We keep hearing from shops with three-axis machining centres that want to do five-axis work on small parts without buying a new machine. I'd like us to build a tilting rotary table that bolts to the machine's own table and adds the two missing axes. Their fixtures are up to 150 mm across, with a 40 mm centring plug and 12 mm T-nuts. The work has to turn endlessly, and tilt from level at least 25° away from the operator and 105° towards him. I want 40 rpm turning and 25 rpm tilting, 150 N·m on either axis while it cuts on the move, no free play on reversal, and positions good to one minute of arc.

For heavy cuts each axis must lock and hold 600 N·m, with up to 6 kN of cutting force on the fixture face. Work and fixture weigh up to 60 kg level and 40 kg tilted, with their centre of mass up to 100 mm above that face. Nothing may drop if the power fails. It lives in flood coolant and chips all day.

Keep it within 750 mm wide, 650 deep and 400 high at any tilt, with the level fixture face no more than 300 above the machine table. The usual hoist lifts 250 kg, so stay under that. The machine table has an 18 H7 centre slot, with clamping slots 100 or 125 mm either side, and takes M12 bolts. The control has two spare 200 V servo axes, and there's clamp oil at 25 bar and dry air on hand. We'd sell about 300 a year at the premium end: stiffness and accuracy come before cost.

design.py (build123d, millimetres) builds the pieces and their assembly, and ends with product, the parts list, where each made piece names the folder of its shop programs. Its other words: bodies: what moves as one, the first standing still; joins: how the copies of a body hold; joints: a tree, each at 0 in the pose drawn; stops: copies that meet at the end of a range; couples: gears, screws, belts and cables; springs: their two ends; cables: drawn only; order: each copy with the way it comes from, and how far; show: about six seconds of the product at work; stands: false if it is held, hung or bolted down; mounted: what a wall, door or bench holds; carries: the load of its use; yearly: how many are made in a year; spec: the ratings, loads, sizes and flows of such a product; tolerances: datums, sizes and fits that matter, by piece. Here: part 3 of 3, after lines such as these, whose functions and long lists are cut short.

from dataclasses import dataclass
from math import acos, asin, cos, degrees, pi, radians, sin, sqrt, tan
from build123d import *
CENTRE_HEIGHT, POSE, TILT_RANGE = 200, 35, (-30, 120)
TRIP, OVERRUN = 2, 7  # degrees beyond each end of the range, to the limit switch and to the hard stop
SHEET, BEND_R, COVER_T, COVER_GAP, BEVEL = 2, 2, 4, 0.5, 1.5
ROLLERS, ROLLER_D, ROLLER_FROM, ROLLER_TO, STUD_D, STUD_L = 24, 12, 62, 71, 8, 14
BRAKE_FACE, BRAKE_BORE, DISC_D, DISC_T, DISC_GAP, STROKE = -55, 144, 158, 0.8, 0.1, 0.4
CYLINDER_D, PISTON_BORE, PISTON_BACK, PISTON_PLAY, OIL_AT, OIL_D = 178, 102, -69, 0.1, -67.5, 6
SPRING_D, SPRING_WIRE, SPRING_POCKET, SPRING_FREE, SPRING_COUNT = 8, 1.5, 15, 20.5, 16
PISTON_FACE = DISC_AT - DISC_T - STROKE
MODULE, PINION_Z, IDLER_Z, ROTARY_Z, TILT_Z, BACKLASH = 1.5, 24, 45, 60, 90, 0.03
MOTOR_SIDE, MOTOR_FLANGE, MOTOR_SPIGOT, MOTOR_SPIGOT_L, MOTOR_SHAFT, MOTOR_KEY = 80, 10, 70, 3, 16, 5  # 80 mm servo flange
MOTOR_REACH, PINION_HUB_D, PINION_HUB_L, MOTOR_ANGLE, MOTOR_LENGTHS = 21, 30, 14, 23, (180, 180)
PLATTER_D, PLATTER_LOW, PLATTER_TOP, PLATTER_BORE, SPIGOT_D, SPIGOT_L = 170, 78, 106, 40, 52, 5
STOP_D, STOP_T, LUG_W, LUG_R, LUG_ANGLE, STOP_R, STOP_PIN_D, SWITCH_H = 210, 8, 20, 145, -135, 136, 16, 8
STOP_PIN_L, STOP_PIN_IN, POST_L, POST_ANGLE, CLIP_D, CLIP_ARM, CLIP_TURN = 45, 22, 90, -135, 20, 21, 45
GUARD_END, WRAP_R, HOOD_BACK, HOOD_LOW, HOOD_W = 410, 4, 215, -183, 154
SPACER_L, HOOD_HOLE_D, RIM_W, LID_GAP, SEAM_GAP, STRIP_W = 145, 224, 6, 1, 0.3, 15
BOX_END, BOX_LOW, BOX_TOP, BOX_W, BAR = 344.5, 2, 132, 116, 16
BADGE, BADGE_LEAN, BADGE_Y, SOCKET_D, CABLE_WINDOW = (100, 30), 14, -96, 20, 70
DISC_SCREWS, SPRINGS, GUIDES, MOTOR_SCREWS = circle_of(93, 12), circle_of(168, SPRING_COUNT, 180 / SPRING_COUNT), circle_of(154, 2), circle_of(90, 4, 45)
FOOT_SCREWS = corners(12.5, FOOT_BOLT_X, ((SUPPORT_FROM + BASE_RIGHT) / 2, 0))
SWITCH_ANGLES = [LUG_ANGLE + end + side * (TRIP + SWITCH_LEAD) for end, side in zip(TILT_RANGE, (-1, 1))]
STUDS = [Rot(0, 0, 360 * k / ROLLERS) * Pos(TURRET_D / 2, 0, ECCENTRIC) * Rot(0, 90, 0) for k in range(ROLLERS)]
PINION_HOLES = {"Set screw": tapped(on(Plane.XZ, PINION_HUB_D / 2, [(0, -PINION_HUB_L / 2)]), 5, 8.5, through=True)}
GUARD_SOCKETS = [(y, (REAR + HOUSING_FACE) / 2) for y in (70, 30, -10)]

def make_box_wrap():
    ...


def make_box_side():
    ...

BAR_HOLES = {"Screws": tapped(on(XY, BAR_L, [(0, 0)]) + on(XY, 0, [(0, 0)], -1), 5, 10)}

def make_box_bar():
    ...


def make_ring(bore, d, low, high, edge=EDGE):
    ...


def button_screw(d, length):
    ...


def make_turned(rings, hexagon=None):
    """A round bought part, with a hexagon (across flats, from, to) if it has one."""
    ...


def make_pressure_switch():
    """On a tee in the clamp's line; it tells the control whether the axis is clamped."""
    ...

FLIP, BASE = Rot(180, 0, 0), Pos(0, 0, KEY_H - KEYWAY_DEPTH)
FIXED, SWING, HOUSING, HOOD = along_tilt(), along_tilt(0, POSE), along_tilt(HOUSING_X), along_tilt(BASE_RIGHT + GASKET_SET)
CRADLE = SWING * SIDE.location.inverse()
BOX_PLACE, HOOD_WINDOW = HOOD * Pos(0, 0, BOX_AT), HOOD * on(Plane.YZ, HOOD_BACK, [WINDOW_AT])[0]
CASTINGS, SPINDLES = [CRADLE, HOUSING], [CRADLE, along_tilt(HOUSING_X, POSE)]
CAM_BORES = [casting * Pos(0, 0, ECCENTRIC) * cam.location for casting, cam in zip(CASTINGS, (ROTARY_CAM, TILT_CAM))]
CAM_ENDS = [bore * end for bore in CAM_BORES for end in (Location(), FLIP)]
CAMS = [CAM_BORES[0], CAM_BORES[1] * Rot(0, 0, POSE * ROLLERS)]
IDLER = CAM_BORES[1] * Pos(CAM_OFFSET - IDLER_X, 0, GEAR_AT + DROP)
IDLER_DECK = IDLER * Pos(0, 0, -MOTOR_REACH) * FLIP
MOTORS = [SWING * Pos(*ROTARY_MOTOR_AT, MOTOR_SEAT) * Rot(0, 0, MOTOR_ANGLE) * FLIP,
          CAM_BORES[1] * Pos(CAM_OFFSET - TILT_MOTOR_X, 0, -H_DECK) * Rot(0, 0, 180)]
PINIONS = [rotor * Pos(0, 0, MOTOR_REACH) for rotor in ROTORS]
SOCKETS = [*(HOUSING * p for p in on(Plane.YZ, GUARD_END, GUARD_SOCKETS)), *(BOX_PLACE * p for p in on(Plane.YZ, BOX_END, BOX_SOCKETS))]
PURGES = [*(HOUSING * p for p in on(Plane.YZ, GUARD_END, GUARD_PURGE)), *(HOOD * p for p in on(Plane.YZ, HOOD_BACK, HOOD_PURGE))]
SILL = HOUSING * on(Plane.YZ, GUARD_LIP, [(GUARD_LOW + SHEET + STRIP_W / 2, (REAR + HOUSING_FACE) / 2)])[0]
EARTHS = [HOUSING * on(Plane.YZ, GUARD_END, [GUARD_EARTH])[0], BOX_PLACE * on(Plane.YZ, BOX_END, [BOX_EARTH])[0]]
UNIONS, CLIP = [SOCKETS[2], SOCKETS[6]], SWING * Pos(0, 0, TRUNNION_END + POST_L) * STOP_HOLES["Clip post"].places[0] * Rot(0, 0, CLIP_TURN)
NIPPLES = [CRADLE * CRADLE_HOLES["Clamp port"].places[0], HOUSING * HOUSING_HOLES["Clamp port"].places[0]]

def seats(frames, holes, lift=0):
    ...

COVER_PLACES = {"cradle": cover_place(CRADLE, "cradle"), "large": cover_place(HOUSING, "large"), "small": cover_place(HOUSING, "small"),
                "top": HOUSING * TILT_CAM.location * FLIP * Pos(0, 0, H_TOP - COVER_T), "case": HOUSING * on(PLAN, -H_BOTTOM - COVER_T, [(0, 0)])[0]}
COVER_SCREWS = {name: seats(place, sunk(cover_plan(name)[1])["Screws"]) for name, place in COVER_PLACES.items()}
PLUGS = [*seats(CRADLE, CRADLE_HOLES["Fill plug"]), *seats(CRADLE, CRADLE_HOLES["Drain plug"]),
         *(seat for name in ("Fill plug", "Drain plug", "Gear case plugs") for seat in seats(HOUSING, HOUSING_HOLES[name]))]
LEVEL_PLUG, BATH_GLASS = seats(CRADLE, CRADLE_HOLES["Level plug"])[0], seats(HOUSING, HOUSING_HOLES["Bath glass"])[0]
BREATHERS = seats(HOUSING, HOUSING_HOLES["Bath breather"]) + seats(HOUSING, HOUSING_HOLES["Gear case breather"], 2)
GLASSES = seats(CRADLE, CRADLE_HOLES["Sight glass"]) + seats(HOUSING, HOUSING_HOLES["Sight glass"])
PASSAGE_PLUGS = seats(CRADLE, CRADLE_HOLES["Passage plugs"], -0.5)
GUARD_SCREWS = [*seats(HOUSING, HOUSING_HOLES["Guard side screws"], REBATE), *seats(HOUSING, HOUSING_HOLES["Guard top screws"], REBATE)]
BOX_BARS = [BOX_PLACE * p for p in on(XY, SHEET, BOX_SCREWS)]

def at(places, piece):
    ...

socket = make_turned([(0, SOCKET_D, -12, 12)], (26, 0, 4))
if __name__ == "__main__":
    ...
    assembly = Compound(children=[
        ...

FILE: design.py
        *at(BOX_BARS, make_box_bar()),  # Box bar
        BOX_PLACE * make_box_wrap(),  # Box wrap
        *at([BOX_PLACE * Pos(0, 0, z) for z in (0, BOX_W - SHEET)], make_box_side()),  # Box side
        *at(seats(BOX_BARS, BAR_HOLES["Screws"], SHEET), button_screw(5, 10)),  # Box screw

        *at([SOCKETS[k] for k in (0, 1, 3, 4, 5)], socket),  # Cable socket
        *at(UNIONS, make_turned([(6, SOCKET_D, -3, 12), (10, SOCKET_D, -12, -3)], (26, 0, 4))),  # Oil union
        *at(UNIONS, make_pressure_switch()),  # Pressure switch
        *at(EARTHS, button_screw(5, 12)),  # Earth screw
        *at([e * Pos(0, 0, -SHEET) * FLIP for e in EARTHS], make_ring(5.3, 10, 0, 0.6, 0)),  # Earth washer
        *at([e * Pos(0, 0, -SHEET - 0.6) * FLIP for e in EARTHS], make_turned([(5, 7, 0, 4.7)], (8, 0, 4.7))),  # Earth nut
        *at(PURGES[::2], make_turned([(12, SOCKET_D, -12, 12)], (26, 0, 4))),  # Purge inlet
        *at(PURGES[1::2], make_turned([(14, SOCKET_D, -12, 0), (14, 22, 0, 12)], (26, 0, 4))),  # Purge exhaust
        *at([s * Pos(0, 0, -SHEET - 4) for s in SOCKETS + PURGES], make_turned([(SOCKET_D, 24, 0, 4)], (26, 0, 4))),  # Socket nut
    ])


# ---------------------------------------------------------------- the product

def copies(name, count=1, batch=0):
    return [f"{name}-{batch * count + k + 1}" for k in range(count)]


def batch(k, counts):
    return [copy for name, count in counts.items() for copy in copies(name, count, k)]


def where(place, x=0, y=0, z=0):
    return [round(v, 4) for v in (place * Pos(x, y, z)).position]


def way(place, x=0, y=0, z=1):
    return [round(v, 6) for v in (place * Pos(x, y, z)).position - place.position]


def put(names, place, travel, side=1):
    return {"put": names.split(", ") if isinstance(names, str) else names, "from": way(place, z=side), "travel": travel}


def made(folder, material, finish):
    return {"folder": folder, "material": material, "finish": finish}


def bought(name, finish="steel", material="steel", *threads):
    return {"bought": name, "finish": finish, "material": material} | ({"threads": list(threads)} if threads else {})


def thread(d, pitch, start, end, male=True):
    return {"male": male, "d": d, "pitch": pitch, "from": [0, 0, start], "to": [0, 0, end]}


def hinge(name, base, place, **more):
    return {"name": name, "type": "hinge", "on": base, "moves": name, "at": where(place), "axis": way(place)} | more


IRON, C45, ALLOY, CASE_STEEL = "cast iron", "steel C45", "alloy steel 42CrMo4", "case-hardening steel 16MnCr5"
PLATE, SHEET_STEEL, SPRING_STEEL, ALUMINIUM, NBR = "mild steel S235", "steel DC01", "spring steel", "aluminium 5052-H32", "rubber NBR"
SILVER, BLACK, DARK, RUBBER = "#c9cdd1 paint", "#1c1c1e paint", "blackened steel", "black rubber"
AXES, HOSTS, CASTING_NAMES = ("rotary", "tilt"), ("tilt", "frame"), ("Cradle-1", "Tilt housing-1")
WORK_ENDS = ("Platter-1", "Tilt hub-1")
TILT_LOW, TILT_HIGH = TILT_RANGE[0] - OVERRUN - POSE, TILT_RANGE[1] + OVERRUN - POSE
TILT_RATIO = ROLLERS * TILT_Z / PINION_Z


def spindle_copies(k):
    return [f"{AXES[k].title()} spindle-1", WORK_ENDS[k],
            *batch(k, {"Roller follower": ROLLERS, "Main bearing inner": 1, "Nose O-ring": 1, "Nose screw": 8, "Brake disc": 1, "Disc screw": 12})]


def axis_bodies(k):
    axis = AXES[k]
    return {f"{axis} cam": [f"{axis.title()} wheel-1", *batch(k, {"Roller cam": 1, "Cam bearing cone": 2, "Wheel key": 1, "Wheel washer": 1, "Wheel screw": 1})],
            f"{axis} motor": [f"{axis.title()} motor shaft-1", *batch(k, {"Pinion": 1, "Pinion screw": 1})],
            f"{axis} clamp": batch(k, {"Clamp piston": 1, "Piston O-ring": 1, "Hub O-ring": 1})}


def axis_joins(k):
    n, spindle = k + 1, spindle_copies(k)[0]
    pairs = [*((follower, spindle) for follower in copies("Roller follower", ROLLERS, k)), (f"Front seal-{n}", f"Bearing ring-{n}"),
             *((part, f"End cover-{n}") for part in batch(k, {"Rear seal": 1, "Piston dowel": 2})),
             *((cone, f"Roller cam-{n}") for cone in copies("Cam bearing cone", 2, k)),
             *zip(copies("Cam bearing cup", 2, k), copies("Cam sleeve", 2, k))]
    return [[*pair, "press"] for pair in pairs]


def axis_steps(k):
    """One axis is built into its casting. The cam is pushed aside while the rollers pass it."""
    n, axis, casting, cam = k + 1, AXES[k], CASTINGS[k], CAM_BORES[k]
    steps = [{"put": [CASTING_NAMES[k]]}, put(f"Roller cam-{n}", cam, 300),
             {"group": f"{axis} spindle", "steps": [
                 {"put": spindle_copies(k)[:1]},
                 *(put(name, SPINDLES[k] * stud, 20) for name, stud in zip(copies("Roller follower", ROLLERS, k), STUDS)),
                 put(f"Main bearing inner-{n}, Main bearing outer-{n}", casting, 30)]},
             put(f"@{axis} spindle", casting, 220) | {"aside": {f"Roller cam-{n}": way(cam, -12, 0, 0)}}]
    for end in (2 * k, 2 * k + 1):
        m, place = end + 1, CAM_ENDS[end]
        inserts, parts = [f"Cam bearing cone-{m}, Cam bearing cup-{m}"], [f"Shim-{m}", f"@sleeve {m}", copies("Sleeve screw", 4, end)]
        if end == 2:  # the lower sleeve of the tilt cam shuts the bath off from the gear case
            inserts.append("Sleeve O-ring-1")
            parts.append("Cam seal-1")
        steps.append({"group": f"sleeve {m}", "steps": [{"put": [f"Cam sleeve-{m}"]}, *(put(names, place, 30, -1) for names in inserts)]})
        steps += [put(names, place, 130) for names in parts]
    return [*steps, {"put": [f"Wheel key-{n}"], "path": [way(CAMS[k], 5, 0, 0), way(cam, z=90)]},
            *(put(name, cam, 90) for name in (f"{axis.title()} wheel-1", f"Wheel washer-{n}", f"Wheel screw-{n}")),
            {"group": f"{axis} ring", "steps": [{"put": [f"Bearing ring-{n}"]}, put(f"Front seal-{n}", casting, 20, -1)]},
            *(put(names, casting, 70) for names in (f"Front O-ring-{n}", f"@{axis} ring", copies("Ring screw", 12, k),
                                                    f"Nose O-ring-{n}", WORK_ENDS[k], copies("Nose screw", 8, k))),
            {"group": f"{axis} clamp", "steps": [
                {"put": [f"End cover-{n}"]}, put(batch(k, {"Rear seal": 1, "Piston dowel": 2, "Cover O-ring": 1}), casting, 30),
                {"group": f"{axis} piston", "steps": [{"put": [f"Clamp piston-{n}"]}, put(f"Piston O-ring-{n}, Hub O-ring-{n}", casting, 20)]},
                put(f"@{axis} piston", casting, 30)]},
            *(put(names, casting, 60, -1) for names in (f"Brake disc-{n}", copies("Disc screw", 12, k), copies("Return spring", SPRING_COUNT, k),
                                                        f"@{axis} clamp", copies("End cover screw", 16, k), f"Bleed screw-{n}")),
            put(f"Sight glass-{n}, Sight glass window-{n}", GLASSES[k], 20),
            put(f"Hose nipple-{n}", NIPPLES[k], 20)]


def motor_steps(k):
    n, name = k + 1, f"{AXES[k].title()} motor"
    return [{"group": name, "steps": [{"put": [f"{name}-1", f"{name} shaft-1"]}, put(f"Pinion-{n}", MOTORS[k], 40),
                                      put(f"Pinion screw-{n}", seats(PINIONS[k], PINION_HOLES["Set screw"])[0], 15)]},
            put(f"@{name}", MOTORS[k], 280, -1), put(copies("Motor screw", 4, k), MOTORS[k], 230, -1)]


def cover_screws(name):
    everyone = [cover for cover, screws in COVER_SCREWS.items() for _ in screws]
    return [f"Cover screw-{k + 1}" for k, cover in enumerate(everyone) if cover == name]


def cover_steps(name, *pieces):
    return [put(names, COVER_PLACES[name], 20) for names in (*pieces, cover_screws(name))]


def each(name, places, first, last, travel=30):
    return [put(f"{name}-{n}", places[n - 1], travel) for n in range(first, last + 1)]


def cable(d, finish, *stations):
    return {"d": d, "finish": finish, "through": [[body, where(place, *spot), way(place, *heading)] for body, place, spot, heading in stations]}


def lead(d, body, place, spot, heading, socket, *via, end=-12):
    grommet = [("frame", SOCKETS[socket], (0, 0, HOOD_BACK - BOX_END + z), (0, 0, 1)) for z in (-8, 4) if socket >= len(GUARD_SOCKETS)]
    return cable(d, RUBBER, (body, place, spot, heading), *via, *grommet, ("frame", SOCKETS[socket], (0, 0, end), (0, 0, 1)))


def clipped(line):
    """A line's way round the motor and through the clip, which swing with the cradle. From the clip it passes over
    the motor's end to the grommet, in a free loop 410 long that bends to 50 radius at the tightest."""
    (y, z), *curl = SWING_ROUTES[line]
    return [*(("tilt", SWING, spot, Vector(heading).normalized()) for spot, heading in curl),
            ("tilt", CLIP, (0, CLIP_ARM + y, CLIP_D / 2 + 3 + z), (-1, 0, 0))]


def motor_leads(k, power, signal):
    return [lead(d, HOSTS[k], MOTORS[k], (MOTOR_SIDE / 2 + 14, 0, z - MOTOR_LENGTHS[k]), (1, 0, 0), socket, *clipped(line) * (k == 0))
            for d, z, socket, line in ((10, 50, power, "power"), (7, 15, signal, "encoder"))]


def wire(d, finish, place, spot, socket):
    return cable(d, finish, ("frame", place, spot, (0, 0, -1)), ("frame", SOCKETS[socket], (0, 0, -12), (0, 0, 1)))


SWING_ROUTES = {"power": [(0, -5), ((65, -85, 294), (-8, -5, 2)), ((-4, -116, 311), (-5, 0, 2))],  # place in the clip, then the way there
                "encoder": [(5, 3), ((70, -77, 309), (-10, -8, 1)), ((5, -117, 324), (-5, 0, 1))],
                "hose": [(-4, 4), ((40, -66, 283), (6, -7, 11)), ((5, -116, 339), (-5, -1, 0))]}
SWITCH_ROUTES = [[((-60, -130), (0.8, -0.6)), ((20, -160), (1, 0)), ((120, -160), (1, 0))], [((122, 25), (0, 1))]]  # on the hood's floor, clear of the lug
CRADLE_COPIES = ["Cradle-1", "Cradle cap-1", "Rotary motor-1", "Cradle flange-1", "Trunnion-1", "Stop ring-1", "Support bearing inner-1",
                 "Cradle cover-1", "Index block-1", "Index screw-1", "Vent screw-1", "Cradle cover O-ring-1", "Flange O-ring-1",
                 "Motor O-ring-1", "Clip post-1", "Line clip-1", "Clip screw-1", *cover_screws("cradle"), *spindle_copies(1),
                 *batch(0, {"Main bearing outer": 1, "Bearing ring": 1, "Front seal": 1, "Ring screw": 12, "Hub screw": 6, "Cam bearing cup": 2,
                            "Shim": 2, "Cam sleeve": 2, "Sleeve screw": 8, "Front O-ring": 1, "Bleed screw": 1, "Return spring": SPRING_COUNT,
                            "Cover O-ring": 1, "End cover": 1, "Piston dowel": 2, "Rear seal": 1, "End cover screw": 16, "Motor screw": 4,
                            "Flange screw": 6, "Flange dowel": 2, "Trunnion screw": 8, "Trunnion seat screw": 4, "Oil plug": 2, "Level plug": 1,
                            "Sight glass": 1, "Sight glass window": 1, "Passage plug": 2, "Hose nipple": 1})]

# The end cover screws bear the clamp's oil pressure at every stroke: class 12.9, tightened to 17 N m.
SCREWS = {"Key screw": "ISO4762 M6x12", "Housing screw": "ISO4762 M10x35", "Ring screw": "ISO4762 M5x12", "Nose screw": "ISO4762 M8x30",
          "Hub screw": "ISO4762 M10x50", "Sleeve screw": "ISO4762 M5x16", "Disc screw": "ISO7380 M6x12", "End cover screw": "ISO4762 M6x16",
          "Wheel screw": "ISO7380 M8x16", "Idler screw": "ISO7380 M6x12", "Pinion screw": "ISO4026 M5x6", "Motor screw": "ISO4762 M6x20",
          "Flange screw": "ISO4762 M8x30", "Trunnion screw": "ISO4762 M8x90", "Foot screw": "ISO4762 M10x50", "Foot washer": "ISO7089 M10",
          "Switch screw": "ISO4762 M3x16", "Trunnion seat screw": "ISO4762 M6x80", "Idler pin screw": "ISO4762 M6x20"}
BRIGHT_PARTS = {"Cover screw": "ISO10642 M4x12", "Guard screw": "ISO7380 M5x12", "Box screw": "ISO7380 M5x10", "Lid screw": "ISO7380 M6x12",
                "Index screw": "ISO4762 M3x12", "Piston dowel": "ISO2338 8x14", "Clip screw": "ISO7380 M6x12",
                "Earth screw": "ISO7380 M5x12", "Earth nut": "ISO4032 M5"}
O_RINGS = {"Piston": "ORING 173x3", "Cover": "ORING 175x3", "Hub": "ORING 101x3", "Front": "ORING 160x3", "Sleeve": "ORING 59x3", "Motor": "ORING 64x3",
           "Nose": "ORING 99x3", "Flange": "O-ring 126 x 3 NBR", "Large cover": "O-ring 103 x 3 NBR", "Cradle cover": "O-ring 88 x 3 NBR"}
PURGE_NUTS = copies("Socket nut", len(SOCKETS + PURGES))[len(SOCKETS):]
MOTOR_NAME = "AC servo motor 200 V 1 kW 3000 rpm, 80 mm flange, absolute encoder, oil seal on the shaft, 2 N m spring brake"

product = {
    "name": "Two-axis tilting rotary table, 170 mm",
    "yearly": 300,
    "pieces": {
        "Base": made("base", C45, "steel"), "Guide key": made("guide_key", C45, "steel"), "Riser": made("riser", PLATE, "steel"),
        "Tilt housing": made("tilt_housing", IRON, SILVER), "Cradle": made("cradle", IRON, SILVER), "Ring support": made("ring_support", IRON, SILVER),
        "Cradle flange": made("cradle_flange", C45, "steel"), "Trunnion": made("trunnion", C45, "steel"),
        "Seal ring": made("seal_ring", C45, "steel"), "Stop ring": made("stop_ring", C45, DARK),
        "Rotary spindle": made("rotary_spindle", ALLOY, "steel"), "Tilt spindle": made("tilt_spindle", ALLOY, "steel"),
        "Platter": made("platter", C45, "steel"), "Tilt hub": made("tilt_hub", C45, "steel"), "Bearing ring": made("bearing_ring", C45, "steel"),
        "Roller cam": made("roller_cam", CASE_STEEL, "steel"), "Cam sleeve": made("cam_sleeve", C45, "steel"), "Shim": made("shim", SPRING_STEEL, "steel"),
        "Brake disc": made("brake_disc", SPRING_STEEL, "steel"), "Clamp piston": made("clamp_piston", C45, "steel"),
        "Return spring": made("return_spring", SPRING_STEEL, "steel"), "End cover": made("end_cover", C45, "steel"),
        "Rotary wheel": made("rotary_wheel", CASE_STEEL, "steel"), "Tilt wheel": made("tilt_wheel", CASE_STEEL, "steel"),
        "Pinion": made("pinion", CASE_STEEL, "steel"), "Idler": made("idler", CASE_STEEL, "steel"), "Idler pin": made("idler_pin", ALLOY, "steel"),
        "Cradle cover": made("cradle_cover", PLATE, SILVER), "Large cover": made("large_cover", PLATE, SILVER),
        "Small cover": made("small_cover", PLATE, SILVER), "Top cover": made("top_cover", PLATE, BLACK),
        "Gear case cover": made("gear_case_cover", PLATE, SILVER), "Index block": made("index_block", C45, "steel"),
        "Data plate": made("data_plate", ALUMINIUM, "#7d868c paint"), "Badge": made("badge", ALUMINIUM, "#3a4250 paint"),
        "Guard wrap": made("guard_wrap", SHEET_STEEL, BLACK), "Guard side": made("guard_side", SHEET_STEEL, BLACK),
        "Hood tray": made("hood_tray", SHEET_STEEL, BLACK), "Hood front": made("hood_front", SHEET_STEEL, BLACK),
        "Hood rim": made("hood_rim", PLATE, BLACK), "Guard sill": made("guard_sill", SHEET_STEEL, BLACK),
        "Hood lid": made("hood_lid", PLATE, BLACK), "Box wrap": made("box_wrap", SHEET_STEEL, BLACK),
        "Box side": made("box_side", SHEET_STEEL, BLACK), "Box bar": made("box_bar", PLATE, BLACK),
        "Top gasket": made("top_gasket", NBR, RUBBER), "Gear case gasket": made("gear_case_gasket", NBR, RUBBER),
        "Hood gasket": made("hood_gasket", NBR, RUBBER),
        **{f"{name} O-ring": bought(size, RUBBER, NBR) for name, size in O_RINGS.items()},
        **{f"Guard {name} gasket": made(f"guard_{name}_gasket", "foam", RUBBER) for name in ("side", "top", "sill")},
        **{f"{name} tape": bought(f"self-adhesive closed-cell NBR foam tape {size}", RUBBER, "foam") for name, size in (("Lid", "6 x 3"), ("Box", "4 x 3"))},
        **{f"{name} dowel": bought(f"pull dowel ISO 8735 {size}") for name, size in (("Housing", "10 x 40"), ("Flange", "8 x 32"), ("Foot", "10 x 60"))},
        **{f"{name} screw": bought("set screw M5 x 6 with sealing patch", "zinc steel", "steel", thread(5, 0.8, 0, -6)) for name in ("Vent", "Bleed")},
        **{name: {"bought": size, "finish": DARK} for name, size in SCREWS.items()},
        **{name: {"bought": size, "finish": "zinc steel"} for name, size in BRIGHT_PARTS.items()},
        **{f"Main bearing {ring}": bought("crossed roller bearing 110 x 160 x 20") for ring in ("inner", "outer")},
        **{f"Cam bearing {ring}": bought("taper roller bearing 32005, 25 x 47 x 15") for ring in ("cone", "cup")},
        **{f"Support bearing {ring}": bought("ball bearing 61840-2RS, 200 x 250 x 24, sealed and greased for life") for ring in ("inner", "outer")},
        **{f"Idler bearing {ring}": bought("ball bearing 6202, 15 x 35 x 11") for ring in ("inner", "outer")},
        "Roller follower": bought("full-complement needle follower for roller gear cams, 12 x 9, hardened stud 8"),
        "Stop pin": bought("hardened dowel pin ISO 8734 16 x 45"),
        "Rotary motor": bought(MOTOR_NAME, BLACK) | {"grams": 3800}, "Rotary motor shaft": bought(MOTOR_NAME),
        "Tilt motor": bought(MOTOR_NAME, BLACK) | {"grams": 3800}, "Tilt motor shaft": bought(MOTOR_NAME),
        "Front seal": bought("shaft seal 125 x 145 x 8 NBR", RUBBER, NBR), "Rear seal": bought("shaft seal 80 x 95 x 8 NBR", RUBBER, NBR),
        "Cam seal": bought("shaft seal 25 x 40 x 7 NBR", RUBBER, NBR), "Trunnion seal": bought("shaft seal 220 x 240 x 12 NBR", RUBBER, NBR),
        "Cradle cap": bought("sealing end cap 100 x 10 NBR", RUBBER, NBR), "Grommet": bought("split cable entry grommet 70 x 70, 4 holes", RUBBER, NBR),
        "Line clip": bought("rubber-lined P-clip DIN 3016, 20 x 15", "zinc steel"), "Screw cap": bought("counterbore cap 15 x 4", "#6a6e73 plastic", "acetal (POM)"),
        "Wheel key": bought("parallel key DIN 6885 A 6 x 6 x 12"), "Wheel washer": bought("washer ISO 7093 M8"), "Idler washer": bought("washer ISO 7093 M6"),
        "Earth washer": bought("toothed lock washer DIN 6798 A 5.3", "zinc steel"),
        "Oil plug": bought("screw plug DIN 908 M20 x 1.5 with seal", "zinc steel", "steel", thread(20, 1.5, 0, -12)),
        "Level plug": bought("screw plug DIN 908 M10 x 1 with seal", "brass", "brass", thread(10, 1, 0, -8)),
        "Passage plug": bought("taper plug DIN 906 M8 x 1", DARK, "steel", thread(8, 1, 0, -6)),
        "Sight glass": bought("oil sight glass M20 x 1.5", "aluminium", "aluminium", thread(20, 1.5, 0, -8)),
        "Sight glass window": bought("oil sight glass M20 x 1.5", "clear", "glass"),
        "Bath glass": bought("oil sight glass M16 x 1.5", "aluminium", "aluminium", thread(16, 1.5, 0, -8)),
        "Bath glass window": bought("oil sight glass M16 x 1.5", "clear", "glass"),
        "Breather": bought("gearbox breather M10 x 1 with splash-proof membrane", "brass", "brass", thread(10, 1, 0, -8)),
        "Pressure switch": bought("hydraulic pressure switch 24 V on a swivel tee M10 x 1", "zinc steel", "steel", thread(10, 1, -12, -5)),
        "Clip post": bought("hexagon spacer M6 x 90, male and female", "zinc steel", "steel", thread(6, 1, 0, -7), thread(6, 1, POST_L, POST_L - 14, False)),
        "Hose nipple": bought("hydraulic hose nipple M10 x 1", "zinc steel", "steel", thread(10, 1, 0, -7)),
        "Spacer": bought("hexagon spacer M6 x 145, male and female", "zinc steel", "steel", thread(6, 1, 0, -12), thread(6, 1, SPACER_L, SPACER_L - 14, False)),
        "Limit switch": bought("inductive proximity switch 24 V, 28 x 18 x 8", "black plastic", "PBT-GF30"),
        "Cable socket": bought("circular panel socket M20 x 1.5, IP67", "nickel", "brass", thread(20, 1.5, 0, -12)),
        "Oil union": bought("hydraulic bulkhead union M20 x 1.5", "zinc steel", "steel", thread(20, 1.5, 0, -12), thread(10, 1, -12, -3, False)),
        "Purge inlet": bought("bulkhead push-in fitting M20 x 1.5 for a 12 mm air hose", "nickel", "brass", thread(20, 1.5, 0, -12)),
        "Purge exhaust": bought("splash-proof air exhaust silencer M20 x 1.5", "brass", "brass", thread(20, 1.5, 0, -12)),
        "Socket nut": bought("lock nut M20 x 1.5", "nickel", "brass", thread(20, 1.5, 0, 4, False))},
    "bodies": {"frame": ["Base-1"], "tilt": CRADLE_COPIES, "rotary": spindle_copies(0) + copies("Screw cap", 8),
               "idler": ["Idler-1", "Idler bearing outer-1"], **axis_bodies(0), **axis_bodies(1)},
    "joins": [*axis_joins(0), *axis_joins(1), *([cap, "Platter-1", "press"] for cap in copies("Screw cap", 8)),
              *([pin, host, "press"] for name, host in (("Housing dowel", "Tilt housing-1"), ("Flange dowel", "Cradle-1"),
                                                    ("Foot dowel", "Ring support-1"), ("Stop pin", "Ring support-1"))
                for pin in copies(name, 2)),
              ["Cradle cap-1", "Cradle-1", "press"], ["Cam seal-1", "Cam sleeve-3", "press"], ["Idler bearing outer-1", "Idler-1", "press"],
              ["Seal ring-1", "Ring support-1", "press"], ["Trunnion seal-1", "Seal ring-1", "press"], ["Support bearing inner-1", "Trunnion-1", "press"],
              *([part, "Tilt housing-1", "glue"] for part in (*copies("Guard side gasket", 2), "Guard top gasket-1", "Guard sill gasket-1", "Data plate-1")),
              ["Lid tape-1", "Hood rim-1", "glue"], ["Box tape-1", "Hood tray-1", "glue"], ["Badge-1", "Hood front-1", "glue"],
              ["Grommet-1", "Hood tray-1", "press"],
              ["Hood front-1", "Hood tray-1", "weld"], ["Hood rim-1", "Hood front-1", "weld"], ["Hood rim-1", "Hood tray-1", "weld"],  # TIG seams
              ["Guard sill-1", "Guard wrap-1", "weld"],
              *([part, host, "weld"] for name, host in (("Guard side", "Guard wrap-1"), ("Box side", "Box wrap-1"), ("Box bar", "Hood tray-1"))
                for part in copies(name, 2))],
    "joints": [hinge("tilt", "frame", HOUSING, range=[TILT_LOW, TILT_HIGH]), hinge("rotary", "tilt", CRADLE),
               hinge("tilt motor", "frame", MOTORS[1], range=[TILT_LOW * TILT_RATIO, TILT_HIGH * TILT_RATIO],
                     holds_by=["Tilt motor-1", "Tilt motor shaft-1"]),
               hinge("rotary motor", "tilt", MOTORS[0], holds_by=["Rotary motor-1", "Rotary motor shaft-1"]), hinge("idler", "frame", IDLER),
               *(hinge(f"{axis} cam", HOSTS[k], CAM_BORES[k]) for k, axis in enumerate(AXES)),
               *(hinge(f"{axis} clamp", HOSTS[k], CASTINGS[k], type="slide", range=[0, STROKE]) for k, axis in enumerate(AXES))],
    "stops": [{"joint": "tilt", "at": end, "between": ["Stop ring-1", pin]} for end, pin in zip((TILT_LOW, TILT_HIGH), copies("Stop pin", 2))]
    + [{"joint": f"{axis} clamp", "at": end, "between": [f"Clamp piston-{k + 1}", f"{other}-{k + 1}"]}
       for k, axis in enumerate(AXES) for end, other in ((0, "End cover"), (STROKE, "Brake disc"))],
    "couples": [{"follows": "rotary cam", "drive": "rotary motor", "ratio": PINION_Z / ROTARY_Z, "between": ["Rotary wheel-1", "Pinion-1"]},
                {"follows": "rotary", "drive": "rotary cam", "ratio": -1 / ROLLERS, "between": ["Roller follower-19", "Roller cam-1"]},
                {"follows": "idler", "drive": "tilt motor", "ratio": -PINION_Z / IDLER_Z, "between": ["Idler-1", "Pinion-2"]},
                {"follows": "tilt cam", "drive": "idler", "ratio": -IDLER_Z / TILT_Z, "between": ["Tilt wheel-1", "Idler-1"]},
                {"follows": "tilt", "drive": "tilt cam", "ratio": 1 / ROLLERS, "between": ["Roller follower-47", "Roller cam-2"]}],
    "springs": [{"copy": name, "from": [HOSTS[k], where(CASTINGS[k], x, y, BRAKE_FACE + SPRING_POCKET)],
                 "to": [f"{axis} clamp", where(CASTINGS[k], x, y, PISTON_FACE)]}
                for k, axis in enumerate(AXES) for name, (x, y) in zip(copies("Return spring", SPRING_COUNT, k), SPRINGS)],
    "cables": [*motor_leads(0, 5, 4), *motor_leads(1, 1, 0),
               lead(8, "tilt", NIPPLES[0], (0, 0, 28), (0, 0, 1), 6, *clipped("hose"), end=-50),
               lead(8, "frame", NIPPLES[1], (0, 0, 28), (0, 0, 1), 2, ("frame", HOUSING, (290, -5, OIL_AT), (1, 0, 0)), end=-50),
               *(lead(4, "frame", HOOD * Rot(0, 0, a), (STOP_R - 15, 9, 6), (0, 1, 0), 3, *(("frame", HOOD, (*spot, 6), (*heading, 0)) for spot, heading in via))
                 for a, via in zip(SWITCH_ANGLES, SWITCH_ROUTES)),
               *(wire(4, RUBBER, union, (-26, 0, -34), socket) for union, socket in zip(UNIONS, (0, 3))),
               *(wire(3, "#7fae2a plastic", earth, (0, 0, -12), socket) for earth, socket in zip(EARTHS, (1, 5)))],
    "order": [
        {"group": "housing", "steps": [
            *axis_steps(1), *each("Oil plug", PLUGS, 3, 6), *each("Breather", BREATHERS, 1, 2), put("Bath glass-1, Bath glass window-1", BATH_GLASS, 20),
            {"group": "idler", "steps": [{"put": ["Idler-1"]}, put("Idler bearing inner-1, Idler bearing outer-1", IDLER, 20)]},
            *(put(name, IDLER, 110) for name in ("Idler pin-1", "@idler", "Idler washer-1", "Idler screw-1")),
            *(put(name, IDLER_DECK, 30) for name in ("Idler washer-2", "Idler pin screw-1")),
            *cover_steps("case", "Gear case gasket-1", "Gear case cover-1"), *cover_steps("top", "Top gasket-1", "Top cover-1"),
            *cover_steps("large", "Large cover O-ring-1", "Large cover-1"), *cover_steps("small", "Small cover-1"),
            put("Data plate-1, Guard top gasket-1", BASE, 10), put("Guard side gasket-1", FIXED, 10, -1),
            put("Guard side gasket-2", FIXED, 10), put("Guard sill gasket-1", SILL, 10)]},
        {"group": "cradle", "steps": [
            *axis_steps(0), *each("Oil plug", PLUGS, 1, 2), *each("Passage plug", PASSAGE_PLUGS, 1, 2), put("Cradle cap-1", SWING, 20, -1),
            put("Level plug-1", LEVEL_PLUG, 20), *cover_steps("cradle", "Cradle cover O-ring-1", "Cradle cover-1"),
            put([*copies("Screw cap", 8), "Index block-1", "Vent screw-1"], CRADLE, 50), put("Index screw-1", CRADLE, 50),
            *(put(names, SWING, 60) for names in ("Flange O-ring-1", "Cradle flange-1", copies("Flange screw", 6), copies("Flange dowel", 2)))]},
        {"put": ["Base-1"]}, put("@housing", BASE, 30), put(copies("Housing screw", 4), BASE, 50, -1), put(copies("Housing dowel", 2), BASE, 60, -1),
        *motor_steps(1),
        {"group": "guard", "steps": [{"put": ["Guard wrap-1"]}, put("Guard side-1", FIXED, 10, -1), put("Guard side-2", FIXED, 10), put("Guard sill-1", SILL, 210, -1),
                                     put("Cable socket-1, Cable socket-2, Oil union-1, Purge inlet-1, Purge exhaust-1, Earth screw-1", SOCKETS[0], 20),
                                     *(put(names, SOCKETS[0], 290, -1) for names in ([*copies("Socket nut", 3), *PURGE_NUTS[:2], "Earth washer-1"],
                                                                                     "Earth nut-1, Pressure switch-1"))]},
        put("@guard", SOCKETS[0], 220), *each("Guard screw", GUARD_SCREWS, 1, 16, 12),
        put("@cradle", FIXED, 30), put(copies("Hub screw", 6), FIXED, 220, -1), put("Riser-1", FIXED, 70),
        {"group": "support", "steps": [
            {"put": ["Ring support-1"]}, put("Support bearing inner-1, Support bearing outer-1", FIXED, 60, -1),
            {"group": "seal ring", "steps": [{"put": ["Seal ring-1"]}, put("Trunnion seal-1", FIXED, 30)]},
            put("@seal ring", FIXED, 30, -1), put(copies("Stop pin", 2), FIXED, 30), put("Trunnion-1", FIXED, 80, -1)]},
        put("@support", FIXED, 90), put(copies("Trunnion seat screw", 4), FIXED, 100),
        *({"group": f"foot {n}", "steps": [{"put": [f"Foot screw-{n}"]}, put(f"Foot washer-{n}", BASE, 55, -1)]} for n in (1, 2, 3, 4)),
        *({"put": [f"@foot {k + 1}"], "path": [[0, 0, 32], [0, 0.3 * y, 0]]} for k, (_, y) in enumerate(FOOT_SCREWS)),
        put(copies("Foot dowel", 2), BASE, 70, -1),
        {"group": "hood", "steps": [{"put": ["Hood tray-1"]}, put("Hood front-1", BASE, 30), put("Hood rim-1", FIXED, 30),
                                    {"put": copies("Box bar", 2), "from": [0, 1, 0], "travel": 20}, {"put": ["Badge-1"], "from": [0, -1, 0], "travel": 10},
                                    put("Box tape-1, Grommet-1, Purge inlet-2, Purge exhaust-2", HOOD_WINDOW, 30), put(PURGE_NUTS[2:], HOOD_WINDOW, 30, -1)]},
        *(put(names, FIXED, 180) for names in ("Hood gasket-1", "@hood", copies("Spacer", 5), copies("Limit switch", 2), copies("Switch screw", 4),
                                               "Stop ring-1", copies("Trunnion screw", 8), "Motor O-ring-1")),
        *motor_steps(0), *(put(name, FIXED, 150) for name in ("Clip post-1", "Line clip-1", "Clip screw-1")),
        *(put(names, FIXED, 20) for names in ("Lid tape-1", "Hood lid-1", copies("Lid screw", 5))),
        {"group": "box", "steps": [{"put": ["Box wrap-1"]}, put("Box side-1", FIXED, 10, -1), put("Box side-2", FIXED, 10),
                                   put(["Cable socket-3", "Cable socket-4", "Cable socket-5", "Oil union-2", "Earth screw-2"], SOCKETS[3], 20),
                                   *(put(names, SOCKETS[3], 140, -1) for names in ([*copies("Socket nut", 7)[3:], "Earth washer-2"], "Earth nut-2, Pressure switch-2"))]},
        put("@box", SOCKETS[3], 30), put("Box screw-1, Box screw-3", FIXED, 20), put("Box screw-2, Box screw-4", FIXED, 20, -1),
        put(copies("Guide key", 2), BASE, 20, -1), put(copies("Key screw", 2), BASE, 20, -1)],
    "show": [{"move": {"tilt motor": -POSE * TILT_RATIO}, "seconds": 1.2}, {"move": {"rotary motor": 5400}, "seconds": 1.3},
             {"move": {"tilt motor": (90 - POSE) * TILT_RATIO, "rotary motor": 10800}, "seconds": 2.2},
             {"move": {"tilt motor": 0, "rotary motor": 16200}, "seconds": 1.4},
             {"move": {"tilt clamp": STROKE, "rotary clamp": STROKE}, "seconds": 0.4}],
    "carries": [{"on": ["Platter-1"], "newtons": 750}],
    "stands": False, "mounted": ["Base-1"],
    "spec": {"size": [664, 575, 350], "grams": 222000, "volts": 200, "watts": 2000, "rpm": 3000,
             "loads": [{"on": "Platter-1", "newtons": 7000, "way": way(CRADLE, z=-1), "at": where(CRADLE, z=PLATTER_TOP)},
                       *({"in": name, "bar": 25} for name in CASTING_NAMES)],
             "flows": [{"of": "oil", "bar": 25, "in": where(nipple, z=-4), "out": where(casting, CYLINDER_D / 2 + 2, 0, OIL_AT), "bore": 4}
                       for nipple, casting in zip(NIPPLES, CASTINGS)]},
    "tolerances": {"together": [["Cradle", "Cradle flange"], ["Base", "Tilt housing"],  # dowel holes get their last reaming once the axes are aligned
                                ["Base", "Ring support"], ["Base", "Riser"], ["Riser", "Ring support"]]},
}
